Hi, we need our own XY stage with a rotary table on top, for the alignment benches we build for university optics and wafer labs. It carries a workpiece under a fixed camera or tool. We'll build 40 a year and want each under about €9,000 in parts and labour. We're a precision machining shop with two fitters. Our long mill and grinder take pieces up to a metre, and the fitters align with dial gauges and a granite square.

Travel is 600 mm by 300 mm, at 1000 and 500 mm/s, and the table turns endlessly at 110 rpm. The load is 10 kg, centred, up to 200 mm across, with its centre of mass within 50 mm of the mounting face. Every axis should reach full speed in a quarter of a second, with one move every three seconds all day. It should come back to a mark within 2 µm, also at the rim of a 200 mm plate. If the control fails at full speed, the stage must survive running into its ends.

It must stay within 1000 x 620 x 270 mm wherever it stands in its travel, and under 42 kg so two people can lift it. The bench is level and has eight M6 threads: two rows 175 mm apart, with pairs 175 and 550 mm apart. Fixtures have a 28 mm spigot, 1.5 mm high, and eight M6 holes on a 40 mm circle. The cabinet gives 100 V for the straight axes, 48 V for the rotary one and 5 V for sensors. Rooms are at 15 to 30 °C. People drop hex keys on these things and wipe them down, so the long axes need covering. The bench has a guard and an emergency stop.

The designer's answer:

**What the moves and a crash ask**

I estimate that Y moves 6.3 kg of its own and X 19.2 kg. With the load that makes 16.3 and 29.2 kg, to be confirmed on a scale.

- X: 29.2 kg x 4 m/s² = 117 N.
- Y: 16.3 kg x 2 m/s² = 33 N.
- Theta: a 10 kg disc 200 mm across has 0.05 kg m². Reaching 11.5 rad/s in 0.25 s takes 2.3 N m. With 0.5 s of torque every 3 s, the average for heating is 2.3 x √(0.5/3) = 0.94 N m.
- Roll on X with Y at its end: 16.3 x 9.81 x 0.15 = 24 N m.
- Runaway on X, at full speed and peak thrust through 14 mm: ½ x 29.2 x 1² + 450 x 0.014 = 21 J. Y gives 3.8 J in the same way.

**Decisions**

1. **The long axis lies on the bench.** The bench holes span 550 mm, which suits a fixed 860 mm base. With the short axis below, the long body would ride on a short carriage and overhang it at both ends. The heights add up to 87 + 61.5 + 89 = 237.5 mm.

2. **Linear motors drive X and Y.** A ball screw needs about 140 mm more for an in-line motor and coupling. X would grow from 890 to 1030 mm and Y from 550 to 690 mm, both over the limit. A belt fits, but its stretch works against 2 µm.

3. **The motors have iron cores, for cost.** An ironless coil runs between two rows of magnets, so it would need 168 magnets where this takes 84. X gives 160 N rated and 450 N peak, Y 60 and 180 N. The X coil unit is 160 mm long and runs over 48 magnets at 16 mm pitch, which make a 768 mm track for the 760 mm that it sweeps. The magnets sit in shallow nests on mild steel plates that return the flux. Uneven screw holes stop a plate going in with its poles reversed.

4. **Two ball rails carry each axis.** Air bearings would need an air supply and lapped ways, which the cost aim rules out. X has size 15 rails 108 mm apart. Weight and roll put 286/4 + 24/0.108/2 = 183 N on the worst block. The motor's magnetic pull comes on top, but even 2 kN of it would add only 500 N, against 11.4 kN. One rail lies against a ground shoulder. The other has 0.5 mm of room and is aligned to it with a dial gauge.

5. **A fixed hard cover, with the carriage passing round it.** Bellows would dent under a dropped key and hold dirt in their folds. The carriage runs under the cover, and thin webs pass out at the sides to wings that carry a bridging table. The X cover is 4 mm thick between two 8 mm ribs and clears the carriage by 2 mm. A polyurethane lip closes each side. Ramps on the carriage lay it down in passing.

6. **Dampers take the crash.** Two at each end absorb 32 J on X and 6 J on Y. Limit switches trip 1.5 mm past the stroke and the dampers begin at 5 mm.
   - The peak force on an X end cap is 5.8 kN, 56 mm up, while its screws sit at 13 and 19.5 mm. If the cover helps with nothing, each inner screw sees 5800 x 56 / (2 x 13²/19.5 + 2 x 19.5) = 5.8 kN.
   - X therefore has four M5 screws of grade 12.9, which hold about 13.8 kN each. On Y, two stainless M5 see 1900 x 37 / (2 x 9.5) = 3.7 kN each, against 14.2 x 600 = 8.5 kN for A4-80.

7. **A frameless torque motor turns theta.** One arc minute of play in a worm gear is 29 µm at the plate's rim. The motor gives 1.25 N m rated and 3.2 N m peak. One 40 x 65 x 10 crossed roller bearing takes all loads.
   - An X crash brakes at up to 5800/29.2 = 199 m/s². The load and spindle then push sideways with 2.2 kN, and the load tilts the bearing with 10 x 199 x 0.0695 = 138 N m.
   - The bearing's equivalent load is 2.2 + 2 x 0.138/0.052 = 7.5 kN, against 10.6 kN.
   - Y's size 12 rails, 78 mm apart, fare worse. The load tilts them with 10 x 199 x 0.174 = 346 N m, and Y's own 6.3 kg, about 60 mm up, with 75 N m. That is 421/0.078/2 = 2.7 kN a block. The sideways push adds 16.3 x 199/4 = 0.8 kN, weight and magnetic pull about 0.2 kN, which makes 3.7 kN.
   - Short blocks are rated 2.84 kN in running and 3.92 kN static, so the crash would pass the first by 0.9 kN and leave almost nothing of the second. Y therefore has the long type, with 5.88 kN static.

8. **Each axis is measured at the moving part.** Steel tapes read to 0.1 µm serve X and Y. A disc of 1,638,400 counts serves theta, which is 0.4 µm at the rim. The disc's head stands on the housing that carries the bearing, so it is set in the open and stays set.

9. **Four cable chains and connectors at both ends.** Each axis has one power and one signal cable. Theta's pair and Y's pair each take a Y chain, then share the front X chain. X's own pair uses the rear one. All end at two connector panels on the fixed trays. The same connector box and long chain bracket serve X and Y.

**How each family is made**

- Bases and covers: extruded 6063. Forty sets need only 34 m of X section a year, but the dies save milling every trough and wall from solid. The motor troughs are then milled and the rail seats ground. Both bases fit the one-metre machines.
- Carriages, tables, end caps, cap and box lids, brackets, head spacers, clamps, connector blocks, boxes and panels: milled 6061, anodised, with mating faces masked.
- Trays, stator ring and bottom cover: laser-cut 5052. The trays are then milled and the cover drilled.
- Side strips (5052) and vanes (304): laser-cut and bent. Channel lids and magnet covers: laser-cut 304, left flat.
- Theta base and cone: turned and milled 6061.
- Top ring, bearing cap and spindle: turned 303. The spindle's bearing seat is ground to 40 g5, so the fit adds nothing to the preload. The bearing nut is turned from free-cutting steel.
- Track plates: S235, cut, ground, milled and nickel plated.
- Switch and junction boards: FR4, etched and assembled.
- Bought: rails, coil units, magnets, encoders, torque motor, bearing, dampers, chains, seals and connectors.

**Assembly, with the magnets kept out of the way**

1. Fit trays, panels, scale, rails and blocks to the X base.
2. Fit only the magnet plates clear of the carriage's place, then the side strips with their seals.
3. Lower the carriage with its coils onto the blocks over the bare bed and screw it down. Roll it aside and fit the remaining plates.
4. Set the read head on a 0.8 mm feeler, lay the leads and close their lid.
5. Fit the end caps with dampers and vanes, then lids, cover, connector box, brackets, table and chains.
6. Set the Y base on one dowel in the X table and build it up the same way. It swings 2 mrad either way about that dowel. Square it with the granite square and tighten its four screws.
7. Screw the theta base to the Y table. Assemble the cone, motor, spindle and disc on the bench, shim the disc head, plug in and lower the cone.
8. Lay the cables through the opened chain links and close the clamps and ties.

For service, take off a cap lid and the cover's screws, and the cover slides out endways under the table.

**Check against the brief**

- Travel: met, 600 x 300 mm, with 5 mm more at each end before the dampers. Theta turns endlessly.
- Speed in 0.25 s: met on calculated force, at 117 of 160 N, 33 of 60 N and, for a solid disc, 2.3 of 3.2 N m peak. A load with most of its mass at the rim needs a slower ramp on theta. A thin ring asks 0.1 x 11.5/0.25 = 4.6 N m, so for such loads the need is missed. Question to the buyer: may such loads start more slowly, or is a bigger, dearer motor worth it? Seal, chain and bearing drag, and the top speeds, are to be tested.
- One move every 3 s: met on torque for the same disc, at 0.94 of 1.25 N m. The thin ring would average 1.9 N m, which is missed too, and even a slower start must last 0.57 s. Heating is to be tested.
- 10 kg load: met in running, for the rails and the theta bearing. An X block sees at most 0.9 of 11.4 kN, speeding up included, a Y block about 0.3 of 5.88 kN and the bearing 0.2 of 10.6 kN.
- 2 µm return: to be tested. The counts are 0.1 µm, and 0.4 µm at the rim.
- Runaway: met by calculation for damper energy, cap screws, theta bearing and Y's ball blocks. Those blocks see 3.7 kN against 5.88 kN when X runs in at full speed with the full load 50 mm up, and a Y table 9 mm higher would make it 3.9 kN. X's blocks see at most 5.8 x 0.232/0.126/2 = 5.3 kN from pitch, 1.9 kN from yaw and 0.7 kN from weight, roll and magnetic pull, against 11.4 kN. Whether the Y base's four M6 screws hold it square without slipping has yet to be worked out. The whole stack is to be crash-tested.
- Size: met, 890 x 550 x 237.5 mm over the bodies. With Y at its front end, theta's cable loop hangs out about 10 mm further, which makes 560 of 620 mm. Chain loops of 25 mm radius stand 50 mm high, where X has 48.5 and Y 41 mm. If both tables rise to suit, the height becomes 248 of 270 mm.
- Mass: estimated at 36 kg against 42 kg, to be weighed.
- Bench holes, fixture face and supplies: met in nominal size, with eight 6.6 mm holes at the bench's pitches, a 28 mm recess 2 mm deep, eight M6 on 40 mm, and 100, 48 and 5 V. The recess still needs a tolerance to suit the spigots.
- Dropped keys and wiping: to be tested. The X cover sags about 0.5 mm by itself, and some 45 N at mid-length press it onto the carriage, so stiffer ribs must be worked out first.
- 15 to 30 °C: not shown for the 2 µm. At X's ends the aluminium base and its glued tape shift 0.3 x 23 = 7 µm per kelvin. A temperature correction must be designed and tested. Question to the buyer: how steady do the rooms stay?
- €9,000: not costed. Quotes and shop hours must be added up before release. Iron cores, ball rails, extruded sections and shared pieces serve it.

The tightest chain loop bends at about 20 mm. Power cables of 6.5 mm would lie there at 3 diameters, so they are 5 mm thick like the signal cables, and all bend at 4. Their four 0.75 mm² cores have thin walls and are 1.5 mm across. Together they fill 3.6 mm, which leaves 0.7 mm for the sheath. All must be high-flex cables, and they are a wearing part.

Makers usually ask for 5 diameters or more in a chain, and that is missed. A worn cable can bare 100 V or leave an axis without its encoder. The loops must grow to at least 25 mm radius, which costs height. The higher tables, the places of their brackets and connector boxes, and the run of chains and cables have yet to be worked out.

Trade-offs I accept:

- The seal lips rub and wear too.
- The switches cannot stop a full-speed runaway by themselves. The dampers do that.
- No axis has a brake, so the stage must be mounted level and locked for shipping.

The model below still has the tight chain loops. I hold back its release until they have grown, the open points above are settled and the buyer has answered on the rooms and on theta, since a bigger motor needs a new cone.

design.py (build123d, millimetres) builds the pieces and their assembly, and ends with product, the parts list, where each made piece names the folder of its shop programs. Part 1 of 3:

FILE: design.py
"""Stacked XY-theta stage: two covered linear-motor axes and a direct-drive rotary table."""
import math
from collections import defaultdict
from functools import cache
from types import SimpleNamespace as Sizes

from build123d import *

# ---------------------------------------------------------------- standard sizes
PITCH = {2: 0.4, 2.5: 0.45, 3: 0.5, 4: 0.7, 5: 0.8, 6: 1}  # ISO metric coarse
CLEAR = {2: 2.4, 2.5: 2.9, 3: 3.4, 4: 4.5, 5: 5.5, 6: 6.6}  # ISO 273
HEAD = {2: 3.8, 2.5: 4.5, 3: 5.5, 4: 7, 5: 8.5, 6: 10}  # ISO 4762
SINK = {2: 4.3, 2.5: 5, 3: 6, 4: 8, 5: 9.5, 6: 11}
CSK_D = 6.72  # ISO 10642 M3
DOWEL_D, DOWEL_L, DOWEL_TIGHT, DOWEL_SLIP = 4, 10, 3.97, 4.05  # ISO 2338
LEAD_IN = 0.5

# ---------------------------------------------------------------- linear stages
# In a stage's own frame x runs along the travel and z = 0 is its underside; widths are from the centre line.
RAIL_15 = Sizes(length=820, w=15, h=15, waist=11, pitch=60, holes=14, screw=4, screw_l=20, hole=4.5, head=7.5, sink=5.3,
                top=28, gap=4.3, block_w=34, block_l=61.4, steel_l=39.4, bolts=(26, 26), deep=5)
RAIL_12 = Sizes(length=450, w=12, h=8, waist=10, pitch=25, holes=18, screw=3, screw_l=10, hole=3.5, head=6, sink=4.5,
                top=13, gap=3, block_w=27, block_l=45.4, steel_l=32.4, bolts=(20, 20), deep=3.5)
MOTOR_X = Sizes(pole=16, magnet=(12, 40, 4), plates=4, plate_w=58, plate_t=5.8, bolt_y=24.5, screw_l=12,
                length=160, coils=9, yoke=8, end_turn=8, hang_y=8, cable=3.9)
MOTOR_Y = Sizes(pole=12, magnet=(10, 25, 3), plates=3, plate_w=41, plate_t=4.8, bolt_y=16, screw_l=10,
                length=96, coils=6, yoke=6, end_turn=6, hang_y=7, cable=3.2)
# Two bumpers at each end take the loaded carriage at full speed and peak thrust: 21 J on X, 3.8 J on Y.
BUMPER_X = Sizes(d=21, h=18, stroke=9, joules=16, screw=(5, 12), at=(-13.5, 13.5))
BUMPER_Y = Sizes(d=12, h=11, stroke=5, joules=3, screw=(3, 8), at=(-8, 8))
# The bumpers prise at the end caps' screws; those of X are zinc-flake coated high-tensile steel, tightened to 6 N m.
X = Sizes(name="X", fixed="base", moving="X carriage", at=-3, stroke=600,
          length=860, foot=96, foot_h=27, edge_h=9, half=80, wall_h=33, lip=66, top=74, crown=15, lid_y=54,
          pockets=(-275, -87.5, 87.5, 275), pocket_l=32, bolt_y=87.5, cap_screws=((85, 13, 2.2), (70, 19.5, 4)),
          tray=(-137, 428), tray_z=3, clamps=(-87.5, 87.5, 275), tray_holes=(311, 399),
          skin=4, saddle=72, floor=10, trough=30, seat=20, gutter=23.5, rail_y=54, block_x=63, rail=RAIL_15, motor=MOTOR_X, head_y=36,
          bumper=BUMPER_X, rib=34, lip_gap=2, web=5.5, groove=87.2, cap_screw_l=16, cap_screw_grade="12.9",
          car=100, wing=98.5, table=87, table_screw=(5, 25), block_screw=10, chain_x=-115, chain_z=62)
Y = Sizes(name="Y", fixed="X carriage", moving="Y carriage", at=81, stroke=300,
          length=524, foot=75, foot_h=20, edge_h=6, half=60, wall_h=26, lip=44, top=50, crown=13, lid_y=32,
          pockets=(-237.5, -150, -62.5, 62.5, 150, 237.5), pocket_l=30, bolt_y=67.5, cap_screws=((62.5, 9.5, 2.4),),
          tray=(-92, 260), tray_z=0, clamps=(-62.5, 62.5, 237.5), tray_holes=(249,),
          car=68, wing=77, table=61, table_screw=(4, 20), chain_x=-65, chain_z=51.5,
          skin=3, saddle=53, floor=6, trough=21.5, seat=19.5, gutter=20.5, rail_y=39, block_x=35, rail=RAIL_12, motor=MOTOR_Y, head_y=25.5,
          bumper=BUMPER_Y, rib=26, lip_gap=1.5, web=4.8, groove=66, block_screw=6, cap_screw_l=12, cap_screw_grade=None)
X.frame = Location()
Y.frame = Location((X.at, 0, X.table), (0, 0, 90))
for stage in (X, Y):
    stage.slide = stage.frame * Pos(stage.at, 0, 0)
    stage.deck = stage.seat + stage.rail.top  # underside of the carriage
    stage.roof = stage.lip - stage.lip_gap  # top of the carriage
    stage.lane = -stage.motor.magnet[1] / 2 - 5.5  # signal channel along the carriage
    stage.ceiling = stage.roof - stage.web  # underside of the webs that pass through the side seals
    stage.channel = stage.ceiling + 0.8  # floor of the lead channels

FOOT_STEP, FOOT_R, WALL_T = 0.6, 3, 2.5
SHOULDER_W, SHOULDER_H, RAIL_PLAY, GREASE_GROOVE, WHEEL_RELIEF = 4, 2.5, 0.5, 2.5, (1.5, 0.8)
POCKET_DEEP, POCKET_R = 6, 5.5  # for ISO 4762 M6 without washers
CLAMP_PITCH, CLAMP_LEG, CLAMP_BOLT, CLAMP_PLAY, EDGE_CHAMFER = 20, 7, 4, 0.2, 1
COVER_R, COVER_SCREW_X = 4, 6
CAP_EDGE, CAP_R, EAR_R, LID_R, LID_SCREW_X = 5, 4, 5, 3, 4.7
STRIP_T, STRIP_GAP, RUN_GAP = 0.6, 0.7, 1
BAND_T, BAND_R, BAND_LEAN, BAND_TWIST, PLOUGH_L, PLOUGH_H, PLOUGH_R = 0.4, 3, 8, 36, 5, 1.5, 3.5
TABLE_EASE, TABLE_EASE_L, TABLE_CHAMFER, TABLE_SCREW_X, TABLE_SCREW_Y = 4, 18, 2.5, 23, 7.5
PAD_D, PAD_AT, PAD_H, LAND_D = 20, 54, 0.5, 132
OVERTRAVEL, TRIP, BUMPER_FLOOR = 5, 3.5, 2  # the limit switches trip this far before the bumpers
MAGNETS, AIR_GAP, NEST_DEEP, NEST_R, FOIL_T = 12, 0.9, 0.6, 2, 0.2  # magnets on one plate, their nests and their cover
SIGNAL_WAY, POWER_WAY, SIGNAL_LANES = (6, 12.6), (13.8, 18.4), (8.2, 10.05, 11.65)  # cross channels and their leads, from the carriage's end
WINDOW_R, MOTOR_LEAD_Y, HALL_LEAD_X, LIMIT_LEAD_Y, LOCK_X = 3.25, 9, -20, -26.5, 40
CHANNEL_LID_T, CHANNEL_LID_SEAT, CHANNEL_LEDGE, SHIM_T = 0.5, 0.6, 1, 0.3
SCALE_W, SCALE_T, SCALE_SINK, READ_GAP = 6, 0.2, 0.3, 0.8
READER, READER_OUT, READER_BOLT, READER_LEAD_X = (20, 12, 8), 15, (-9, 4), -11.5  # from the carriage's end
HOLDER_W, HOLDER_FOOT, HOLDER_WALL, HOLDER_EDGE, HOLDER_BOLTS, HOLDER_HOLE, HOLDER_SLOT = 18, 2, 5, 1.5, 11, 3.8, 3.6
BOARD_T, SPACER_H = 1.6, 3
SWITCH_BOARD, SWITCH_BOLTS, SWITCH_X, SWITCH_SOCKET_Y = (10, 40), 21, 5.5, 17.6
FORK, FORK_SLOT, FORK_FLOOR = (6, 13.2, 10.2), 5, 2.5
VANE_T, VANE_L, VANE_H, VANE_FOOT, VANE_BOLTS, VANE_DROP = 1, 27, 8, 20, (8, 15.5), 12.5
JUNCTION_BOARD, JUNCTION_BOLTS, JUNCTION_BOLT_Y, JUNCTION_Z = (39, 13.5), 32, -3.4, -13.6
JUNCTION_SOCKETS = {"out": (15, 0, 3.6), "encoder": (9, -5.6, -3.6), "near": (3, -13.2, 3.6), "far": (3, 13.2, 3.6),
                    "hall": (7, 6.4, -3.6)}  # JST SH: pins, x, y

# ---------------------------------------------------------------- cable management
TRAY_W, TRAY_T, TRAY_CLIP, TRAY_CHAMFER, TRAY_HOLE_Y = 60, 3, 13, 0.6, (12.5, 48)
GROOVES, GROOVE_PITCH, GROOVE_W, GROOVE_DEEP = 6, 8, 2, 0.3
TONGUE_END, PANEL_Y, PANEL_W, PANEL_T, PANEL_BOLTS = -186, 124, 54, 8, (-19.5, 6.5)
PANEL_HOLES = ((-19.5, 20.5), (-6.5, 9), (6.5, 20.5), (19.5, 9))  # for moulded M12 plugs, 15 across
PANEL_RIM, PANEL_CLIP = 7.5, 14  # the X chain bracket passes over the front panel, and the carriage's wing by its clipped corner
LINK, LINK_W, LINK_H, LINK_IN, LINK_BAR, LINK_PIN, LINK_BEND = 15.5, 50, 15, 38, 2, 5, 45
CHAIN_OUT, CHAIN_PIN_X, END_X, END_Y, END_L, END_W, END_SINK = 32.5, 99, 13.5, 21.75, 9, 7.5, 2
BRACKET_W, BRACKET_H, ARM_T, STOP_T, BRACKET_BOLT_Z, BRACKET_SINK = 58, 17.5, 8.5, 5, -11, 7
STOP_X = CHAIN_PIN_X - END_X - END_L / 2 - 0.1
LONG_BRACKET = Sizes(name="Long chain bracket", side=-1, front=17, bow=5, bolts=(28.5, 44.5), knee=52, inner_post=LINK_H, grip_x=20)
# The short bracket leaves the plugs' nuts free from above and below, and the plugs pull out over its low inner post.
SHORT_BRACKET = Sizes(name="Short chain bracket", side=1, front=53, bow=0, bolts=(59, 69), knee=73, inner_post=2, grip_x=None)
BOX_L, BOX_W, BOX_TOP, BOX_BOTTOM, BOX_LID, BOX_LID_EDGE, BOX_LID_R = 28, 46, 10, -29, 7, 3, 2
BOX_WALL, BOX_FLOOR, BOX_END, BOX_PORTS, BOX_BOLTS, BOX_LID_BOLTS = 2.5, 8, 4, (20, 37), (15.5, 23.5), (4.5, 41.5)
BOX_NOTCH, LUG_AT = (-13.5, 2), (7.5, -2)
BOX_LUG = Sizes(name="Earth lug", washer="Lock washer", screw=(3, 5), t=0.6, washer_t=0.4, reach=5, barrel=(1.4, 5), mm2=0.75)
BASE_LUG = Sizes(name="Base earth lug", washer="Base lock washer", screw=(5, 10), t=1, washer_t=0.6, reach=8.5, barrel=(2.7, 8), mm2=4)
M12 = Sizes(d=12, pitch=1, collar=14.5, tail=8, neck=10, plug=34, boot=9)  # IEC 61076-2-101
M8 = Sizes(d=8, pitch=0.5, collar=11, tail=6, neck=15, plug=32, boot=8)  # IEC 61076-2-104
POWER_D, SIGNAL_D, PLUG_PULL = 5, 5, 8
GRIP_L, GRIP_W, GRIP_SQUEEZE, GRIP_LANES = 8, 35, 0.2, (12.5, 6, -6.5, -13)  # power and signal in turn, outward
INLET_HOLE, INLET_FLANGE, INLET_NUT, EARTH_STUD = 12.2, 3, (14, 2), (-320, 16.5)
EARTH_D, LEAD_T, LEADS = 1.8, 1, {"encoder": 2.3, "hall": 1.8, "near": 1.4, "far": 1.4}
LANES = {"power": 12.5, "signal": 6.75}  # outward from the middle of the Y chains
STRAP_LIFT, STRAP_EYE, STRAP_X, UNDER_STRAPS = 5.5, 2.5, -8, ((-115.75, -27), (-115.75, 52))  # screwed ties on the Y trays and under the Y base
CHAINS = {"X front": Sizes(stage=X, side=-1, links=34, bend=28.5, tight=40, arch=1),
          "X rear": Sizes(stage=X, side=1, links=35, bend=32, tight=38, arch=0),
          "Y right": Sizes(stage=Y, side=-1, links=23, bend=39, tight=44.5, arch=0),
          "Y left": Sizes(stage=Y, side=1, links=23, bend=39, tight=44.5, arch=0)}

# ---------------------------------------------------------------- rotary table; z = 0 is its underside, sizes are radii
THETA = Pos(X.at, Y.at, X.table + Y.table + PAD_H)
BASE_R, BASE_FLAT, BASE_EDGE, BASE_H = 78.5, 71, 22, 29
BASE_BORE, BOTTOM_R, BOTTOM_T, BOTTOM_Z, BOTTOM_BOLT_R = 53, 62, 4, 4.2, 57
MOUNT_R, MOUNT_ANGLE, MOUNT_SEAT, PIN_R, PIN_ANGLE = 66, 33.75, 12, 67, 45
CONE_R, CONE_FOOT, CONE_TOP_R, CONE_TOP, NECK_R, NECK_TOP = 72.5, 39, 54.5, 58.5, 51.5, 70.5
CONE_BOLTS, CONE_BOLT_R, CONE_SEAT = 16, 64.5, 38
RING_R, RING_TOP, RING_BOLT_R, RING_ANGLE, RING_SEAT = 52, 88.5, 46.5, 10, 85.5
RETAINER_R, RETAINER_BOLT_R, LABYRINTH = 42, 37, 0.5
FLANGE_R, FLANGE_TOP, FLANGE_BOLT_R, FLANGE_ANGLE, RECESS_R, RECESS_DEEP = 32.5, 89, 20, 24, 14, 2
FLANGE_Z, HUB_R, RETAINER_Z, SPIGOT_R, SPIGOT_Z, PILOT_H, FIT = 82.5, 25.5, 78.5, 40, 62, 3, 0.02
BEARING_R, BEARING_OUT, BEARING_H, BEARING_Z, ROLLER_R, ROLLER_HALF, RACE_R = 20, 32.5, 10, 64.5, 26, 2.7, 28.5
NUT_H, NUT_HOLE_R, COLLAR_R, SPINDLE_END, SPINDLE_BORE, SPINDLE_HOLLOW, DISC_BORE = 7, 23, 19.2, 27, 9, 70, 11
STATOR_R, STATOR_BORE, STATOR_Z, STACK, END_TURN, STATOR_RIM, ROTOR_GAP, ROTOR_BORE = 35, 25.5, 33, 18, 5, 33.8, 0.6, 18
RELIEF = (BEARING_Z - 2, BEARING_Z + 0.5)  # between thread and bearing seat
JOURNAL_R, JOURNAL_BAND = BEARING_R - 0.009 / 2, 0.011  # upper limit and band of ISO 286 g5, so that the fit adds nothing to the bearing's preload
UNDERCUT, UNDERCUT_R = (BEARING_Z + BEARING_H - 1.5, BEARING_Z + BEARING_H), BEARING_R - 0.3  # the grinding wheel's run-out
SLOTS, POLES, ROTOR_OVER = 18, 20, 2
CLAMP_RING_R, CLAMP_RING_T, CLAMP_RING_BOLT_R = 48, 3, 42
STATOR_PROUD, CAP_PROUD = 0.4, 0.3  # ring and cap bear on stator and bearing at any tolerance
MOTOR_PLUG, MOTOR_PLUG_X = (24, 9.6, 6), -29
DISC_R, DISC_T, DISC_BOLT_R, TRACK_R, DISC_READER, DISC_READER_BOLTS = 23, 2.5, 14.5, 21.5, (20, 7, 8), 14
PERCH_FOOT, PERCH_R, PERCH_SHELF, PERCH_EDGE, PERCH_PINS = (27, 8), 41, 4, 2.5, 18  # the disc head's bracket
HOME_R, HOME_W, HOME_DROP, HOME_HUB, HOME_FLAT = 16, 5, 9.5, 17, 13.3
BLOCK_T, BLOCK_R, BLOCK_L, BLOCK_VEER, BLOCK_PORT, BLOCK_BOLT, BLOCK_FACET = 13.5, 9.5, 30, 15, 6.3, (-4, 6.2), -27
BLOCK_WAY, BLOCK_POCKET, BLOCK_SEAT = -14, (14, 8, 11), 10.8
LEAD_WAYS = {"signal": (7.5, -3), "power": (12.8, -1.5)}  # bore and offset: each passes the plug on its socket's lead
BLOCKS = {"signal": Location(Plane((BASE_FLAT, -11, 17), x_dir=(0, 1, 0), z_dir=(1, 0, 0))),
          "power": Location(Plane((-BASE_FLAT, 1, 11), x_dir=(0, 1, 0), z_dir=(-1, 0, 0)))}
TIE, TIE_SPAN = Location((105, -1, 138.5), (0, 0, 57)) * Rot(-25, 0, 0), 5.05

# ---------------------------------------------------------------- holes and their patterns
UP = (Align.CENTER, Align.CENTER, Align.MIN)
DOWN = (Align.CENTER, Align.CENTER, Align.MAX)
CUT = Mode.SUBTRACT
FACING = {"+z": (0, 0, 0), "-z": (180, 0, 0), "+x": (0, 90, 0), "-x": (0, -90, 0), "+y": (-90, 0, 0), "-y": (90, 0, 0)}


def spots(points, facing="+z"):
    """Places on a face, each with its z pointing out of the metal."""
    return [Location(point, FACING[facing]) for point in points]


def four(x, y, z):
    return spots((a * x, b * y, z) for a in (-1, 1) for b in (-1, 1))


def circle(radius, count, z, start=0, facing="+z"):
    return [Rot(0, 0, start + 360 * k / count) * Location((radius, 0, z), FACING[facing]) for k in range(count)]


def sunk(places, depth):
    return [place * Pos(0, 0, -depth) for place in places]


def drilled(places, diameter, depth):
    with Locations(*places):
        Cylinder(diameter / 2, depth, align=DOWN, mode=CUT)


def tapped(places, size, depth):
    """Blind threads, drilled two pitches deeper."""
    drilled(places, size, depth)
    drilled(places, size - PITCH[size], depth + 2 * PITCH[size])


def reamed(places, diameter, depth):
    drilled(places, diameter, depth)
    drilled(places, DOWEL_D - 0.2, depth + 1)


def counterbored(seats, size, below, above):
    drilled(seats, CLEAR[size], below)
    drilled(sunk(seats, -above), SINK[size], above)


def countersunk(places, depth):
    drilled(places, CLEAR[3], depth)
    with Locations(*places):
        Cone(CLEAR[3] / 2, CSK_D / 2, (CSK_D - CLEAR[3]) / 2, align=DOWN, mode=CUT)


def slab(xs, ys, zs, mode=Mode.ADD):
    with Locations(tuple(sum(span) / 2 for span in (xs, ys, zs))):
        Box(*(abs(span[1] - span[0]) for span in (xs, ys, zs)), mode=mode)


def outline(corners, plane=Plane.XY, mirrored=False):
    """A sketch through corners (a, b) or (a, b, radius); mirrored adds the other half."""
    if mirrored:
        corners = [*corners, *((-c[0], *c[1:]) for c in reversed(corners))]
    with BuildSketch(plane) as sketch:
        with BuildLine():
            Polyline(*(c[:2] for c in corners), close=True)
        make_face()
        for a, b, radius in (c for c in corners if len(c) == 3):
            fillet(sketch.vertices().sort_by_distance((a, b, 0))[0], radius)
    return sketch.sketch


def turned(corners):
    revolve(outline(corners, Plane.XZ), Axis.Z)


def row(count, pitch):
    return [(k - (count - 1) / 2) * pitch for k in range(count)]


def rail_spots(s, z):
    return spots((x, side * s.rail_y, z) for side in (-1, 1) for x in row(s.rail.holes, s.rail.pitch))


def plate_places(s):
    return spots((x, 0, s.floor) for x in row(s.motor.plates, MAGNETS * s.motor.pole))


def plate_spots(s, z):
    """Uneven, so that a plate can't go in with its poles reversed."""
    return spots((k * s.motor.pole, side * s.motor.bolt_y, z) for k in (-3, 4) for side in (-1, 1))


def clamp_spots(s, xs, z, sides=(-1, 1)):
    return spots((x + dx, side * (s.foot - 5), z) for side in sides for x in xs for dx in row(2, CLAMP_PITCH))


def tray_spots(s, xs, z, side):
    return spots(((x + dx, side * (s.foot + CLAMP_BOLT), z) for x in xs for dx in row(2, CLAMP_PITCH)), "-z")


def stack_pivot(z, facing):
    """Y swings 2 mrad each way about this one dowel, to be squared to X before its four screws are tightened."""
    return spots([(0, Y.bolt_y, z)], facing)


def cap_places(s):
    return [Rot(0, 0, turn) * Pos(s.length / 2, 0, 0) for turn in (0, 180)]


def cap_seats(s, on_base=False):
    return spots(((0 if on_base else x, side * y, z) for y, z, x in s.cap_screws for side in (-1, 1)), "+x")


def top_spots(s, x, z):
    return spots((x, side * s.lid_y, z) for side in (-1, 1))


def travel(s):
    return [end * (s.stroke / 2 + OVERTRAVEL) - s.at for end in (-1, 1)]


def boss_length(s, gap):
    """From the end cap to a face that stands this far from the carriage when it meets the bumpers."""
    return s.length / 2 - (s.car + s.stroke / 2 + OVERTRAVEL + gap)


def bumper_spots(s):
    return spots(((-boss_length(s, s.bumper.h), y, math.floor((s.deck + s.roof) / 2)) for y in s.bumper.at), "-x")


def vane_place(s):
    return Pos(-boss_length(s, VANE_L - SWITCH_X - TRIP), 0, s.deck - VANE_DROP)


def vane_spots(s):
    return [vane_place(s) * spot for spot in spots(((0, y, 0) for y in VANE_BOLTS), "-x")]


def block_seats(s):
    z = s.deck + s.block_screw - s.rail.screw
    return [block * spot for block in four(s.block_x, s.rail_y, z) for spot in four(s.rail.bolts[0] / 2, s.rail.bolts[1] / 2, 0)]


def coil_spots(s, z):
    return spots((x, side * s.motor.hang_y, z) for x in row(3, s.motor.length / 2 - 8) for side in (-1, 1))


def coil_seats(s):
    return coil_spots(s, s.deck + s.block_screw - s.motor.yoke + 4)


def reader_place(s):
    """The read head's top, at the carriage's end face."""
    return Pos(-s.car, s.head_y, s.seat - SCALE_SINK + SCALE_T + READ_GAP + READER[2])


def reader_spots(z):
    return spots((READER_BOLT[0], side * READER_BOLT[1], z) for side in (-1, 1))


def holder_spots(s, x):
    return spots(((x, y, s.channel - 3 - reader_place(s).position.Z) for y in row(2, HOLDER_BOLTS)), "-x")


def switch_places(s):
    return [Location((x, 0, s.deck - SPACER_H), (180, 0, 0)) for x in row(2, 2 * (s.car - SWITCH_X))]


def switch_spots(z):
    return spots((0, y, z) for y in row(2, SWITCH_BOLTS))


def table_spots(s, z):
    return four(s.car - TABLE_SCREW_X, s.wing - TABLE_SCREW_Y, z)


def table_seats(s):
    return table_spots(s, s.table - s.table_screw[0] - 1.2)


def table_dowels(s, facing):
    return spots(((10, side * (s.wing - TABLE_SCREW_Y), s.roof) for side in (-1, 1)), facing)


def bracket_place(s, b):
    return Pos(-s.car, b.side * s.wing, s.chain_z - LINK_H / 2)


def bracket_spots(b, out):
    return spots(((x, b.side * out, BRACKET_BOLT_Z) for x in b.bolts), "+y" if b.side > 0 else "-y")


def box_place(s):
    return Pos(BOX_LID - s.car, s.wing, s.chain_z)


def box_spots(y):
    return spots(((x, y, BOX_BOTTOM + BOX_FLOOR / 2) for x in BOX_BOLTS), "+y")


def box_lid_spots(x):
    return spots(((x, y, BOX_BOTTOM + BOX_FLOOR / 2) for y in BOX_LID_BOLTS), "-x")


def panel_place(side):
    return Pos(TONGUE_END + PANEL_T / 2 + 1, side * PANEL_Y, X.tray_z + TRAY_T)


def panel_ports(side):
    return spots(((-PANEL_T / 2, y, z) for y, z in (PANEL_HOLES if side < 0 else PANEL_HOLES[1::2])), "-x")


def panel_spots(z):
    return spots(((0, y, z) for y in PANEL_BOLTS), "-z")


def block_spots(z):
    return spots((BLOCK_BOLT[0], side * BLOCK_BOLT[1], z) for side in (-1, 1))


BOX_SOCKETS = spots(((BOX_L, y, 0) for y in BOX_PORTS), "+x")
EARTH_POINT = Location((BOX_L - BOX_END, *LUG_AT), FACING["-x"])
BASE_EARTH = Location(Plane((EARTH_STUD[0], X.foot - FOOT_STEP, EARTH_STUD[1]), x_dir=(-1, 0, 0), z_dir=(0, 1, 0)))
JUNCTION = Location(Plane((BOX_L - BOX_END - SPACER_H, BOX_W / 2, JUNCTION_Z), x_dir=(0, -1, 0), z_dir=(-1, 0, 0)))
JUNCTION_SPOTS = spots((x, JUNCTION_BOLT_Y, 0) for x in row(2, JUNCTION_BOLTS))
BLOCK_SOCKET = Location((-BLOCK_L, 0, BLOCK_PORT), (0, -90 - BLOCK_VEER, 0))
MOTOR_PLUG_PLACE = Pos(MOTOR_PLUG_X, BLOCKS["power"].position.Y + BLOCK_WAY, BOTTOM_Z)
NUT_LOCK = Location((BEARING_R, 0, NUT_H / 2 - 0.5), FACING["+x"])
HOME_BOARD = Pos(0, HOME_R, BOTTOM_Z + SPACER_H)
THETA_JUNCTION = Location((33, 3, BOTTOM_Z + SPACER_H), (0, 0, -90))
DISC_Z = SPINDLE_END - DISC_T
DISC_HEAD = Pos(0, -TRACK_R, DISC_Z - READ_GAP - DISC_READER[2])
DISC_HEAD_SPOTS = spots(((x, 0, 0) for x in row(2, DISC_READER_BOLTS)), "-z")
DISC_SHIMS = [DISC_HEAD * spot for spot in sunk(DISC_HEAD_SPOTS, -SHIM_T)]
PERCH_Z, PERCH_TOP = DISC_HEAD.position.Z - SHIM_T - PERCH_SHELF, STATOR_Z + STATOR_PROUD
PERCH_BOLT = spots([(0, -PERCH_R, PERCH_Z)], "-z")
PERCH_DOWELS = [(x, -PERCH_R, PERCH_TOP) for x in row(2, PERCH_PINS)]
UNDER_SPOTS = [spot * Rot(0, 0, -90) for spot in spots(((x, y, 0) for x, y in UNDER_STRAPS), "-z")]


# ---------------------------------------------------------------- made pieces of the linear stages
def base_section(s, stock=0):
    """The extruded section; stock is left on the underside, the motor trough and the rail seats. A groove beside each rail catches its grease."""
    rib, upper, catch = s.rail_y + s.rail.w / 2, s.foot - FOOT_STEP, s.rail_y - s.rail.w / 2 - RAIL_PLAY
    return outline([(s.foot, -stock), (s.foot, s.edge_h), (upper, s.edge_h + FOOT_STEP), (upper, s.foot_h, FOOT_R),
                    (s.half, s.foot_h, 0.8), (s.half, s.wall_h), (s.half - WALL_T, s.wall_h), (s.half - WALL_T, s.gutter),
                    (rib + SHOULDER_W, s.gutter), (rib + SHOULDER_W, s.seat + SHOULDER_H), (rib - stock, s.seat + SHOULDER_H),
                    (rib - stock, s.seat + WHEEL_RELIEF[1]), (rib + RAIL_PLAY, s.seat + WHEEL_RELIEF[1] / 2), (rib + RAIL_PLAY, s.seat - WHEEL_RELIEF[1], 0.5),
                    (rib - WHEEL_RELIEF[0], s.seat - WHEEL_RELIEF[1], 0.5), (rib - WHEEL_RELIEF[0], s.seat + stock),
                    (catch, s.seat + stock), (catch, s.seat - GREASE_GROOVE, 1),
                    (catch - GREASE_GROOVE, s.seat - GREASE_GROOVE, 1), (catch - GREASE_GROOVE, s.seat + stock),
                    (s.trough - stock, s.seat + stock), (s.trough - stock, s.floor + stock)], Plane.YZ, True)


def make_base(s):
    with BuildPart() as base:
        extrude(base_section(s), s.length / 2, both=True)
        ends, rib, floor = row(2, s.length), s.rail_y + s.rail.w / 2, s.foot_h - POCKET_DEEP
        # the master rail lies against its shoulder; the second is free to be aligned with it
        slab(ends, (rib, rib + RAIL_PLAY), (s.seat, s.wall_h), CUT)
        slab(ends, (0, s.head_y + SCALE_W / 2), (s.seat - SCALE_SINK, s.seat), CUT)  # the scale is laid along this edge
        with BuildSketch(Plane.XY.offset(floor)):
            with Locations(*((x, side * (s.half + 1 + s.pocket_l / 2)) for x in s.pockets for side in (-1, 1))):
                RectangleRounded(s.pocket_l, s.pocket_l, POCKET_R)
        extrude(amount=POCKET_DEEP, mode=CUT)
        drilled(spots((x, side * s.bolt_y, floor) for x in s.pockets for side in (-1, 1)), CLEAR[6], floor)
        tapped(clamp_spots(s, s.pockets, floor), 3, 7)
        tapped(rail_spots(s, s.seat), s.rail.screw, s.rail.screw_l - s.rail.h + s.rail.sink + 1.5)
        drilled([plate * spot for plate in plate_places(s) for spot in plate_spots(s, 0)], s.rail.screw, s.floor)
        tapped([cap * spot for cap in cap_places(s) for spot in cap_seats(s, True)], 5, s.cap_screw_l)
        if s is Y:
            drilled(stack_pivot(0, "-z"), DOWEL_SLIP, s.foot_h)
            tapped(UNDER_SPOTS, 3, 6)
        else:
            tapped([BASE_EARTH], *BASE_LUG.screw)
    return base.part


def cover_section(s):
    """A thin middle between two broad ribs, on whose undersides the side seals close."""
    return outline([(s.rib, s.top - s.skin, 2), (s.rib, s.lip, 0.5), (s.half, s.lip), (s.half, s.top, COVER_R)], Plane.YZ, True)


def make_cover(s):
    with BuildPart() as cover:
        extrude(cover_section(s), s.length / 2 - 0.2, both=True)
        countersunk(four(s.length / 2 - COVER_SCREW_X, s.lid_y, s.top), s.top - s.lip)
    return cover.part


def bowed(half, edge, crown, plane):
    """A plan with a straight back on x = 0 and a convex front."""
    with BuildSketch(plane) as plan:
        with BuildLine():
            Polyline((edge, half), (0, half), (0, -half), (edge, -half))
            ThreePointArc((edge, -half), (crown, 0), (edge, half))
        make_face()
    return plan.sketch


def cap_thickness(s, y):
    rise = s.crown - CAP_EDGE
    radius = (s.foot ** 2 + rise ** 2) / (2 * rise)
    return s.crown - radius + math.sqrt(radius ** 2 - y ** 2)


def make_end_cap(s):
    with BuildPart() as cap:
        extrude(outline([(s.foot, 0), (s.foot, s.foot_h, EAR_R), (s.half, s.foot_h, EAR_R), (s.half, s.lip)], Plane.YZ, True),
                s.crown + 1, dir=(1, 0, 0))
        extrude(bowed(s.foot + 1, cap_thickness(s, s.foot + 1), s.crown, Plane.XY), s.lip, dir=(0, 0, 1), mode=Mode.INTERSECT)
        front = cap.faces().filter_by(GeomType.CYLINDER).sort_by(SortBy.AREA)[-1]
        fillet([edge for edge in front.edges() if abs(edge.center().Y) > s.half - 1], CAP_R)
        # Two pads carry the cover and stop the carriage dead at the end of the bumpers' stroke, with the vane still clear of the coils.
        # The read head runs in between a pad and the seats of bumpers and vane
        wide, narrow, step, vane = s.saddle - 1, s.trough - 0.5, s.seat + 4, vane_place(s).position
        near, far = (s.head_y + y for y in row(2, HOLDER_W + 2 * RUN_GAP))
        if clear := boss_length(s, s.bumper.stroke + READER_OUT + RUN_GAP):
            extrude(outline([(narrow, s.floor + 1, 2), (narrow, step, EAR_R), (wide, step, 2), (wide, s.lip, 2)], Plane.YZ, True), clear, dir=(-1, 0, 0))
        pads = [(side * far, side * wide, step, boss_length(s, s.bumper.stroke)) for side in (-1, 1)]
        for a, b, low, length in (*pads, (-near, near, s.deck - 4, boss_length(s, s.bumper.h)), (-near, max(near, narrow), vane.Z - VANE_H, -vane.X)):
            extrude(outline([(a, low, 2), (b, low, 2), (b, s.lip, 2), (a, s.lip, 2)], Plane.YZ), length, dir=(-1, 0, 0))
        counterbored(cap_seats(s), 5, CAP_EDGE, s.crown)
        tapped(top_spots(s, LID_SCREW_X, s.lip) + top_spots(s, -COVER_SCREW_X, s.lip), 3, 9.5)
        tapped(bumper_spots(s), s.bumper.screw[0], s.bumper.screw[1] - BUMPER_FLOOR + 1.5)
        tapped(vane_spots(s), 3, 6)
    return cap.part


def make_cap_lid(s):
    with BuildPart() as lid:
        extrude(bowed(s.half, cap_thickness(s, s.half), s.crown, Plane.XY.offset(s.lip)), s.top - s.lip, dir=(0, 0, 1))
        fillet(lid.edges().filter_by(Axis.Z).group_by(Axis.X)[-1], CAP_R)
        fillet([edge for edge in lid.edges().group_by(Axis.Z)[-1] if edge.center().X > 0.1], LID_R)
        countersunk(top_spots(s, LID_SCREW_X, s.top), s.top - s.lip)
    return lid.part


def make_side_strip(s):  # backs the side seal
    out, inner, top, t = s.half - WALL_T, s.saddle + RUN_GAP, s.ceiling - STRIP_GAP, STRIP_T
    with BuildPart() as strip:
        extrude(outline([(out, s.gutter), (out, top, 2 * t), (inner, top), (inner, top - t),
                         (out - t, top - t, t), (out - t, s.gutter)], Plane.YZ), s.length / 2 - 0.3, both=True)
    return strip.part


def table_plan(s, z, square=None):
    """Sides that curve in toward the ends; one corner may stay square for the connector box."""
    ease_r = (TABLE_EASE_L ** 2 + TABLE_EASE ** 2) / (2 * TABLE_EASE)
    with BuildSketch(Plane.XY.offset(z)) as plan:
        with BuildLine():
            Polyline((s.car - TABLE_EASE_L, s.wing), (0, s.wing), (0, 0), (s.car, 0), (s.car, s.wing - TABLE_EASE))
            RadiusArc((s.car, s.wing - TABLE_EASE), (s.car - TABLE_EASE_L, s.wing), -ease_r)
        make_face()
        mirror(about=Plane.YZ)
        mirror(about=Plane.XZ)
        if square:
            Rectangle(s.car, s.wing, align=square)
    return plan.sketch


def channel_lid_spots(s):
    points = [*((x, s.lane + 7) for x in row(2, s.motor.length / 2)), (POWER_WAY[1] + 6 - s.car, s.rib - 5)]
    return spots((x, y, s.roof - CHANNEL_LID_SEAT) for x, y in points)


def channel_lid_plan(s, play):
    ledge, (first, _, last) = CHANNEL_LEDGE - play, (spot.position + (4.5 - play, 4.5 - play) for spot in channel_lid_spots(s))
    start, stop, near, end = SIGNAL_WAY[0] - ledge - s.car, POWER_WAY[1] + ledge - s.car, LIMIT_LEAD_Y - 4 - ledge, s.wing - play
    return outline([(start, near, 3.5), (-start, near, 3.5), (-start, first.Y, 3.5), (last.X, first.Y), (last.X, last.Y, 3.5),
                    (stop, last.Y), (stop, end), (start, end)], Plane.XY.offset(s.roof - CHANNEL_LID_SEAT))


def make_channel_lid(s):  # keeps the leads off the cover
    with BuildPart() as lid:
        extrude(channel_lid_plan(s, 0.4), CHANNEL_LID_T, dir=(0, 0, 1))
        drilled(sunk(channel_lid_spots(s), -CHANNEL_LID_T), CLEAR[2.5], CHANNEL_LID_T)
    return lid.part


def pocket_plan(spans, z, eased=None):
    """Rounded oblongs, each from its spans in x and y; a corner that leads are laid round is eased."""
    with BuildSketch(Plane.XY.offset(z)) as plan:
        for xs, ys in spans:
            size = abs(xs[1] - xs[0]), abs(ys[1] - ys[0])
            with Locations((sum(xs) / 2, sum(ys) / 2)):
                RectangleRounded(*size, min(WINDOW_R, min(size) / 2 - 0.05))
        if eased:
            fillet(plan.vertices().sort_by_distance((*eased, 0))[0], WINDOW_R)
    return plan.sketch


def make_carriage(s):
    """Rides on the four blocks."""
    low, thick, datum = s.foot_h + 1.5, s.roof - s.deck, s.rail.block_w / 2 - s.rail_y
    signal, power = ([x - s.car for x in way] for way in (SIGNAL_WAY, POWER_WAY))
    lane, near, out = [s.lane + y for y in row(2, signal[1] - signal[0])], LIMIT_LEAD_Y - 3.5, s.wing + 5
    with BuildPart() as carriage:
        extrude(table_plan(s, low, (Align.MAX, Align.MIN)), s.roof - low, dir=(0, 0, 1))
        extrude(outline([(s.groove, low), (s.groove, s.ceiling), (s.saddle, s.ceiling), (s.saddle, s.deck)], Plane.YZ, True),
                s.car, both=True, mode=CUT)
        for x in row(2, 2 * s.block_x):  # datum shoulders for the master rail's blocks
            slab([x + dx for dx in row(2, s.rail.steel_l)], (datum, datum + SHOULDER_W), (s.deck - SHOULDER_H, s.deck))
        for corner in four(s.car - PLOUGH_L, (s.saddle + s.groove) / 2, s.ceiling):  # ramps that lay the seals' lips down
            ramp = Plane(corner.position, x_dir=(0, corner.position.X, 0), z_dir=(math.copysign(PLOUGH_L, corner.position.X), 0, PLOUGH_H))
            with BuildSketch(ramp):
                RectangleRounded(s.groove - s.saddle - 0.6, 3 * PLOUGH_R, PLOUGH_R, align=(Align.CENTER, Align.MAX))
            extrude(amount=2 * PLOUGH_L, mode=CUT)
        # a wall of metal parts the motor cable from the signal leads
        channels = [((signal[0], -signal[0]), lane), (signal, (near, out)), (power, (MOTOR_LEAD_Y, out)),
                    ((-s.car - 5, signal[1]), (s.head_y - 2, s.head_y + 5))]
        extrude(pocket_plan(channels, s.roof, (signal[1], lane[1])), s.channel - s.roof, mode=CUT)
        windows = [*(((end * (s.car - 2.5), -end * signal[1]), (near, lane[1])) for end in (-1, 1)), ((HALL_LEAD_X - 9, HALL_LEAD_X + 3), lane),
                   ((power[0], power[0] + 7), (MOTOR_LEAD_Y - 3.5, MOTOR_LEAD_Y + 13))]
        extrude(pocket_plan(windows, s.roof), -thick, mode=CUT)
        extrude(channel_lid_plan(s, 0), CHANNEL_LID_SEAT, dir=(0, 0, 1), mode=CUT)
        tapped(channel_lid_spots(s), 2.5, 5.5)
        counterbored(block_seats(s) + coil_seats(s), s.rail.screw, thick, thick)
        tapped([reader_place(s) * spot for spot in holder_spots(s, 0)], 3, 6)
        tapped([board * spot for board in switch_places(s) for spot in switch_spots(-SPACER_H)], 2.5, 4.2)
        tapped(table_spots(s, s.roof), s.table_screw[0], 2 * s.table_screw[0])
        reamed(table_dowels(s, "+z"), DOWEL_TIGHT, DOWEL_L / 2)
        sides = [bracket_place(s, b) * spot for b in (LONG_BRACKET, SHORT_BRACKET) for spot in bracket_spots(b, 0)]
        lock = spots([(LOCK_X, s.wing, low + 6)], "+y")  # takes the shipping bracket, which is screwed into a foot pocket
        drilled(sides + lock + [box_place(s) * spot for spot in box_spots(0)], 4, s.wing - s.groove)
    return carriage.part


def make_table(s):
    """Bridges the cover from wing to wing."""
    with BuildPart() as table:
        extrude(table_plan(s, s.roof), s.table - s.roof, dir=(0, 0, 1))
        chamfer([edge for edge in table.edges().group_by(Axis.Z)[-1] if abs(edge.center().Y) > s.half], TABLE_CHAMFER)
        out = s.half + RUN_GAP
        extrude(outline([(out, s.roof), (out, s.top + RUN_GAP, 3)], Plane.YZ, True), s.car, both=True, mode=CUT)
        thick = s.table - s.top - RUN_GAP
        if s is X:
            drilled(four(Y.bolt_y, Y.clamps[1], s.table), 6, thick)
            tips = spots((x, Y.chain_x - END_X, s.table) for x in row(2, 2 * (Y.wing + CHAIN_OUT - END_Y)))
            drilled(tips, CLEAR[5], 2)  # room under the screws of the Y chains
            reamed([Rot(0, 0, 90) * spot for spot in stack_pivot(s.table, "+z")], DOWEL_TIGHT, DOWEL_L / 2)
        else:
            with BuildSketch(Plane.XY.offset(s.table)):  # the rotary table's seat
                Circle(LAND_D / 2)
                for turn in (45, 135):
                    SlotCenterToCenter(2 * math.hypot(PAD_AT, PAD_AT), PAD_D, rotation=turn)
                with PolarLocations(MOUNT_R - 2, 4, MOUNT_ANGLE):
                    Circle(7)
                offset(amount=3.5)
                offset(amount=-3.5)
            extrude(amount=PAD_H)
            drilled(circle(MOUNT_R, 4, s.table + PAD_H, MOUNT_ANGLE), 5, thick + PAD_H)
            reamed(circle(PIN_R, 2, s.table + PAD_H, PIN_ANGLE - 90), DOWEL_TIGHT, DOWEL_L / 2)
        counterbored(table_seats(s), s.table_screw[0], s.table - s.roof, thick)
        reamed(table_dowels(s, "-z"), DOWEL_SLIP, DOWEL_L / 2 + 1)
    return table.part


def nest_size(m):
    return m.magnet[0] + 0.1, m.magnet[1] + 2 * NEST_R - 0.6


def make_track_plate(s):
    m = s.motor
    with BuildPart() as plate:
        Box(MAGNETS * m.pole - 0.4, m.plate_w, m.plate_t, align=UP)
        with BuildSketch(Plane.XY.offset(m.plate_t)):  # nests set the pole pitch and hold the magnets while the glue cures
            with GridLocations(m.pole, 0, MAGNETS, 1):
                RectangleRounded(*nest_size(m), NEST_R)
        extrude(amount=-NEST_DEEP, mode=CUT)
        drilled(plate_spots(s, m.plate_t), CLEAR[s.rail.screw], m.plate_t)
    return plate.part


def make_track_cover(s):  # non-magnetic foil over the potted magnets
    with BuildPart() as foil:
        Box(MAGNETS * s.motor.pole - 0.4, s.motor.magnet[1], FOIL_T, align=UP)
    return foil.part


def make_head_spacer(s):
    """Holds the read head on the carriage's end, where it is set on a feeler within the play of its screws"""
    across, high = row(2, HOLDER_W), s.channel - reader_place(s).position.Z
    with BuildPart() as spacer:
        slab((-READER_OUT, 0), across, (0, HOLDER_FOOT))
        slab((-HOLDER_WALL, 0), across, (0, high))
        slab((-READER_OUT, 0), (across[0], -READER[1] / 2), (-HOLDER_EDGE, 0))  # the head's side lies against this edge
        drilled(reader_spots(HOLDER_FOOT), CLEAR[2], HOLDER_FOOT)
        drilled(holder_spots(s, -HOLDER_WALL), HOLDER_HOLE, HOLDER_WALL)
        with BuildSketch():  # the lead is laid in from the end, with its plug on
            SlotCenterPoint((-READER_OUT, 0), (READER_LEAD_X, 0), HOLDER_SLOT)
        extrude(amount=HOLDER_FOOT, mode=CUT)
    return spacer.part


def make_limit_vane():
    t = VANE_T
    with BuildPart() as vane:
        extrude(outline([(0, VANE_FOOT), (-t, VANE_FOOT), (-t, t / 2, t), (-VANE_L, t / 2), (-VANE_L, -t / 2), (0, -t / 2, 2 * t)]),
                VANE_H / 2, both=True)
        drilled(spots(((-t, y, 0) for y in VANE_BOLTS), "-x"), CLEAR[3], t)
    return vane.part


def make_switch_board():
    with BuildPart() as board:
        with BuildSketch():
            with Locations((0, 1)):
                RectangleRounded(*SWITCH_BOARD, 1.5)
        extrude(amount=BOARD_T)
        drilled(switch_spots(BOARD_T), 2.7, BOARD_T)
    return board.part


def make_junction_board():
    with BuildPart() as board:
        with BuildSketch():
            RectangleRounded(*JUNCTION_BOARD, 2.5)
        extrude(amount=BOARD_T)
        drilled(sunk(JUNCTION_SPOTS, -BOARD_T), 2.7, BOARD_T)
    return board.part


# ---------------------------------------------------------------- made pieces of the cable management
def tray_outline(s, side):
    (start, end), out = s.tray, s.foot + TRAY_W
    corners = [(end, s.foot), (end, out - TRAY_CLIP, 4), (end - TRAY_CLIP, out, 4), (start + 4, out)]
    if s is X:  # a tongue carries the connector panel
        edge = PANEL_Y + PANEL_W / 2
        corners += [(start - 3, edge), (TONGUE_END, edge, 1), (TONGUE_END, s.foot)]
    else:
        corners += [(start, out - 4), (start, s.foot)]
    return outline([(c[0], side * c[1], *c[2:]) for c in corners], Plane.XY.offset(s.tray_z))


def groove_lines(s, side):
    return [side * (s.wing + CHAIN_OUT + y) for y in row(GROOVES, GROOVE_PITCH)]


def make_tray(s, side):
    top = s.tray_z + TRAY_T
    with BuildPart() as tray:
        extrude(tray_outline(s, side), TRAY_T, dir=(0, 0, 1))
        chamfer([edge for edge in tray.edges().group_by(Axis.Z)[-1] if abs(edge.center().Y) > s.foot + 1], TRAY_CHAMFER)
        with BuildSketch(Plane.XY.offset(top)):
            for y in groove_lines(s, side):
                SlotCenterPoint((s.tray[1], y), (s.chain_x, y), GROOVE_W)
        extrude(amount=-GROOVE_DEEP, mode=CUT)
        countersunk(tray_spots(s, s.clamps, s.tray_z, side), TRAY_T)
        drilled(spots((x, side * (s.foot + y), top) for x in s.tray_holes for y in TRAY_HOLE_Y), CLEAR[3], TRAY_T)
        drilled(spots((s.chain_x - END_X, side * (s.wing + CHAIN_OUT + y), top) for y in (-END_Y, END_Y)), 3, TRAY_T)
        drilled(spots([(s.chain_x + (-END_X if s is X else STRAP_X), side * (s.wing + CHAIN_OUT), top)]), 3, TRAY_T)  # strain relief
        if s is X:
            countersunk([panel_place(side) * spot for spot in panel_spots(-TRAY_T)], TRAY_T)
    return tray.part


def make_tray_clamp(s):
    """Sits in a foot pocket, round the mounting screw, and carries the tray under its leg."""
    half, low, inner = s.pocket_l / 2 - CLAMP_PLAY, s.tray_z + TRAY_T, s.half + 1 + CLAMP_PLAY
    with BuildPart() as clamp:
        extrude(outline([(half, inner, POCKET_R), (half, s.foot + CLAMP_LEG + CLAMP_PLAY, 3)], Plane.XY.offset(low), True),
                s.foot_h - low, dir=(0, 0, 1))
        chamfer(clamp.edges().group_by(Axis.Z)[-1], EDGE_CHAMFER)
        slab((-half, half), (inner, s.foot + CLAMP_PLAY), (low, s.foot_h - POCKET_DEEP), CUT)
        with BuildSketch(Plane.XY.offset(s.foot_h)):
            SlotCenterPoint((0, s.half), (0, s.bolt_y), SINK[6])
        extrude(amount=-POCKET_DEEP, mode=CUT)
        countersunk(clamp_spots(s, [0], s.foot_h, [1]), POCKET_DEEP)
        tapped(tray_spots(s, [0], low, 1), 3, 6.5)
    return clamp.part

def make_chain_bracket(b):
    end, stop = CHAIN_PIN_X - END_X + END_L / 2, STOP_X
    slope = BRACKET_H - ARM_T
    with BuildPart() as bracket:
        extrude(outline([(b.front, 0), (b.front, -BRACKET_H), (b.knee, -BRACKET_H), (b.knee + slope, -ARM_T, 3), (end, -ARM_T), (end, 0)],
                        Plane.XZ), BRACKET_W, dir=(0, b.side, 0))
        if b.bow:
            nose = Plane((b.front + 1, b.side * BRACKET_W / 2, 0), x_dir=(-1, 0, 0))
            extrude(bowed(BRACKET_W / 2, 1, 1 + b.bow, nose), BRACKET_H, dir=(0, 0, -1))
        rim = bracket.edges().group_by(Axis.Z)[-1]
        chamfer([edge for edge in rim if edge.center().X < stop and abs(edge.center().Y) > 1], EDGE_CHAMFER)
        slab((stop - 2 * STOP_T, end), (0, b.side * BRACKET_W), (-2 * EDGE_CHAMFER, 0))
        lanes = [b.side * (CHAIN_OUT + y) for y in (-END_Y, END_Y)]
        for y, high in zip(lanes, (b.inner_post, LINK_H)):  # posts that keep the chain's ends from turning
            root = (stop - STOP_T, 0, 3) if high == LINK_H else (stop - STOP_T, 0)
            extrude(outline([(stop - 2 * STOP_T, 0), root, (stop - STOP_T, high), (stop, high), (stop, -1), (stop - 2 * STOP_T, -1)],
                            Plane.XZ.offset(-y)), END_W / 2, both=True)
        counterbored(bracket_spots(b, BRACKET_W - BRACKET_SINK), 4, BRACKET_W, BRACKET_SINK)
        drilled(spots((CHAIN_PIN_X - END_X, y, 0) for y in (*lanes, b.side * CHAIN_OUT)), 3, ARM_T)
        if b.grip_x:
            tapped(spots([(b.grip_x, b.side * CHAIN_OUT, 0)]), 3, 8)
    return bracket.part


def make_cable_clamp():  # one of two like halves
    with BuildPart() as half:
        Box(GRIP_L, GRIP_W, LINK_H / 2, align=DOWN)
        for y, d in zip(GRIP_LANES, (POWER_D, SIGNAL_D) * 2):
            drilled(spots([(GRIP_L / 2, y, GRIP_SQUEEZE / 2)], "+x"), d, GRIP_L)
        counterbored(spots([(0, 0, END_SINK - LINK_H / 2)], "-z"), 3, LINK_H, END_SINK)
    return half.part


def box_section():
    return outline([(0, BOX_BOTTOM), (BOX_W, BOX_BOTTOM, 3), (BOX_W, BOX_TOP, 3), (0, BOX_TOP)], Plane.YZ)


def make_connector_box():
    low, high = BOX_BOTTOM + BOX_FLOOR, BOX_TOP - BOX_WALL
    with BuildPart() as box:
        extrude(box_section(), BOX_L, dir=(1, 0, 0))
        room = [(BOX_WALL, low, 3.5), (BOX_W - BOX_WALL, low, 3.5), (BOX_W - BOX_WALL, high, 3.5), (BOX_WALL, high, 3.5)]
        extrude(outline(room, Plane.YZ), BOX_L - BOX_END, dir=(1, 0, 0), mode=CUT)
        slab((0, POWER_WAY[1] - BOX_LID), (0, BOX_WALL), BOX_NOTCH, CUT)  # meets the carriage's lead channels
        drilled(BOX_SOCKETS, M12.d, BOX_END)
        drilled([EARTH_POINT], 3, BOX_END)
        drilled(box_spots(BOX_W), CLEAR[4], BOX_W)
        tapped(box_lid_spots(0), 3, 7.5)
        drilled([JUNCTION * spot for spot in sunk(JUNCTION_SPOTS, SPACER_H)], 2.5, BOX_END)
    return box.part


def make_box_lid():
    with BuildPart() as lid:
        extrude(box_section(), BOX_LID + 1, dir=(-1, 0, 0))
        plan = Plane((0, BOX_W / 2, BOX_BOTTOM), x_dir=(-1, 0, 0))
        extrude(bowed(BOX_W / 2 + 1, BOX_LID_EDGE, BOX_LID, plan), BOX_TOP - BOX_BOTTOM, dir=(0, 0, 1), mode=Mode.INTERSECT)
        front = lid.faces().filter_by(GeomType.CYLINDER).sort_by(SortBy.AREA)[-1]
        fillet([edge for edge in front.edges() if edge.center().Y > 1], BOX_LID_R)
        counterbored(box_lid_spots(-1.5), 3, BOX_LID, BOX_LID)
    return lid.part


def make_connector_panel(side):
    ports = panel_ports(side)
    half, high = PANEL_W / 2, max(port.position.Z for port in ports) + PANEL_RIM
    corner = [(half, high - PANEL_CLIP, 4), (half - PANEL_CLIP, high, 4)] if side < 0 else [(half, high, 4)]
    with BuildPart() as panel:
        extrude(outline([(-half, 0), (half, 0), *corner, (-half, high, 4)], Plane.YZ), PANEL_T / 2, both=True)
        drilled(ports, INLET_HOLE, PANEL_T)
        tapped(panel_spots(0), 3, 6.5)
    return panel.part


# ---------------------------------------------------------------- made pieces of the rotary table
def make_theta_base():
    with BuildPart() as base:
        turned([(BASE_BORE, BOTTOM_Z), (BOTTOM_R + 0.3, BOTTOM_Z), (BOTTOM_R + 0.3, 0), (BASE_R, 0), (BASE_R, BASE_EDGE),
                (CONE_R, BASE_H), (BASE_BORE + LEAD_IN, BASE_H), (BASE_BORE, BASE_H - LEAD_IN)])
        Box(2 * BASE_FLAT, 2 * BASE_FLAT, BASE_H, align=UP, mode=Mode.INTERSECT)
        tapped(circle(CONE_BOLT_R, CONE_BOLTS, BASE_H), 4, 8.2)
        counterbored(circle(MOUNT_R, 4, MOUNT_SEAT, MOUNT_ANGLE), 5, MOUNT_SEAT, BASE_H)
        reamed(circle(PIN_R, 2, 0, PIN_ANGLE, "-z"), DOWEL_SLIP, DOWEL_L / 2 + 1)
        tapped(circle(BOTTOM_BOLT_R, 4, BOTTOM_Z, 0, "-z"), 3, 6)
        for kind, block in BLOCKS.items():
            bore, up = LEAD_WAYS[kind]
            drilled([block * Pos(BLOCK_WAY, up, 0)], bore, BASE_FLAT - STATOR_R)
            tapped([block * spot for spot in block_spots(0)], 2, 4)
    return base.part


def make_cone_housing():
    pilot, seat, shoulder = BASE_BORE - 0.05, STATOR_R + FIT, STATOR_Z + STACK
    low, face = BASE_H - PILOT_H, STATOR_Z + STATOR_PROUD
    with BuildPart() as housing:
        turned([(CLAMP_RING_R + 1, low), (pilot - LEAD_IN, low), (pilot, low + LEAD_IN), (pilot, BASE_H), (CONE_R, BASE_H),
                (CONE_R, CONE_FOOT), (CONE_TOP_R, CONE_TOP), (NECK_R, CONE_TOP), (NECK_R, NECK_TOP),
                (SPIGOT_R + LEAD_IN, NECK_TOP), (SPIGOT_R, NECK_TOP - LEAD_IN), (SPIGOT_R, SPIGOT_Z - 0.5), (STATOR_RIM, SPIGOT_Z - 0.5),
                (STATOR_RIM, shoulder), (seat, shoulder), (seat, face + LEAD_IN), (seat + LEAD_IN, face),
                (CLAMP_RING_R - 1.5, face), (CLAMP_RING_R - 1.5, STATOR_Z), (CLAMP_RING_R + 1, STATOR_Z)])  # a heel for the stator ring
        counterbored(circle(CONE_BOLT_R, CONE_BOLTS, CONE_SEAT), 4, CONE_SEAT - BASE_H, CONE_TOP - CONE_SEAT)
        tapped(circle(RING_BOLT_R, 8, NECK_TOP, RING_ANGLE), 2.5, 6)
        tapped(circle(CLAMP_RING_BOLT_R, 6, face, 0, "-z"), 3, 6)
        tapped(sunk(PERCH_BOLT, PERCH_TOP - PERCH_Z), 4, 9.5)
        reamed(spots(PERCH_DOWELS, "-z"), DOWEL_TIGHT, DOWEL_L / 2)
    return housing.part


def make_top_ring():  # bearing seat 65 H7
    spigot, recess = SPIGOT_R - FIT, RETAINER_R + 0.3
    with BuildPart() as ring:
        turned([(RACE_R, SPIGOT_Z), (spigot - LEAD_IN, SPIGOT_Z), (spigot, SPIGOT_Z + LEAD_IN), (spigot, NECK_TOP), (RING_R, NECK_TOP),
                (RING_R, RING_TOP - LEAD_IN), (RING_R - LEAD_IN, RING_TOP), (recess, RING_TOP), (recess, RETAINER_Z),
                (BEARING_OUT + LEAD_IN, RETAINER_Z), (BEARING_OUT, RETAINER_Z - LEAD_IN), (BEARING_OUT, BEARING_Z), (RACE_R, BEARING_Z)])
        counterbored(circle(RING_BOLT_R, 8, RING_SEAT, RING_ANGLE), 2.5, RING_SEAT - NECK_TOP, RING_TOP - RING_SEAT)
        tapped(circle(RETAINER_BOLT_R, 4, RETAINER_Z, 45), 2.5, 6)
    return ring.part


def make_bearing_cap():
    """Presses the bearing's split outer ring shut and forms the labyrinth round the flange."""
    low, spigot, under = BEARING_Z + BEARING_H, BEARING_OUT - 0.05, RETAINER_Z + CAP_PROUD
    with BuildPart() as cap:
        turned([(RACE_R, low), (spigot - LEAD_IN, low), (spigot, low + LEAD_IN), (spigot, under), (RETAINER_R - LEAD_IN, under),
                (RETAINER_R, under + LEAD_IN), (RETAINER_R, RING_TOP), (FLANGE_R + LABYRINTH, RING_TOP),
                (FLANGE_R + LABYRINTH, FLANGE_Z - LABYRINTH), (RACE_R, FLANGE_Z - LABYRINTH)])
        counterbored(circle(RETAINER_BOLT_R, 4, RING_SEAT, 45), 2.5, RING_SEAT - under, RING_TOP - RING_SEAT)
    return cap.part


def make_spindle():
    """Output flange and hollow shaft in one; bearing seat ground to 40 g5, with M40 x 1 under it."""
    seat, collar, shoulder = ROTOR_BORE - FIT, STATOR_Z + STACK + ROTOR_OVER, BEARING_Z + BEARING_H
    pilot, end, thread, step = DISC_BORE - FIT, DISC_Z + 0.3, BEARING_Z - NUT_H - 1, BEARING_R - COLLAR_R
    with BuildPart() as spindle:
        turned([(0, SPINDLE_HOLLOW), (SPINDLE_BORE, SPINDLE_HOLLOW), (SPINDLE_BORE, end), (pilot - LEAD_IN, end),
                (pilot, end + LEAD_IN), (pilot, SPINDLE_END), (seat - LEAD_IN, SPINDLE_END), (seat, SPINDLE_END + LEAD_IN),
                (seat, collar), (COLLAR_R, collar), (COLLAR_R, thread - step), (BEARING_R, thread), (BEARING_R, RELIEF[0]),
                (COLLAR_R, RELIEF[0]), (COLLAR_R, RELIEF[1]), (JOURNAL_R, RELIEF[1]),
                (JOURNAL_R, UNDERCUT[0]), (UNDERCUT_R, UNDERCUT[0]), (UNDERCUT_R, shoulder),
                (HUB_R, shoulder), (HUB_R, FLANGE_Z), (FLANGE_R, FLANGE_Z), (FLANGE_R, FLANGE_TOP - 0.3), (FLANGE_R - 0.3, FLANGE_TOP),
                (RECESS_R + 0.3, FLANGE_TOP), (RECESS_R, FLANGE_TOP - 0.3), (RECESS_R, FLANGE_TOP - RECESS_DEEP), (0, FLANGE_TOP - RECESS_DEEP)])
        tapped(circle(FLANGE_BOLT_R, 8, FLANGE_TOP), 6, 9)
        countersunk(circle(FLANGE_BOLT_R, 8, FLANGE_TOP), 2)
        tapped(circle(DISC_BOLT_R, 4, SPINDLE_END, 45, "-z"), 2.5, 5.5)
    return spindle.part


def make_bearing_nut():  # M40 x 1, with holes for a pin spanner
    with BuildPart() as nut:
        turned([(BEARING_R, 0), (HUB_R, 0), (HUB_R + LEAD_IN, LEAD_IN), (HUB_R + LEAD_IN, NUT_H - LEAD_IN), (HUB_R, NUT_H), (BEARING_R, NUT_H)])
        drilled(circle(NUT_HOLE_R, 4, 0, 45, "-z"), CLEAR[2.5], 3)
        drilled(sunk([NUT_LOCK], -NUT_H), 3, NUT_H + 1)
    return nut.part


def make_stator_ring():
    with BuildPart() as ring:
        Cylinder(CLAMP_RING_R, CLAMP_RING_T, align=UP)
        Hole(STATOR_RIM)
        drilled(circle(CLAMP_RING_BOLT_R, 6, CLAMP_RING_T), CLEAR[3], CLAMP_RING_T)
        notch = row(2, PERCH_FOOT[0] + 1), (PERCH_FOOT[1] / 2 + 0.5 - PERCH_R, -CONE_R)  # round the disc head's bracket
        extrude(pocket_plan([notch], 0), CLAMP_RING_T, mode=CUT)
    return ring.part
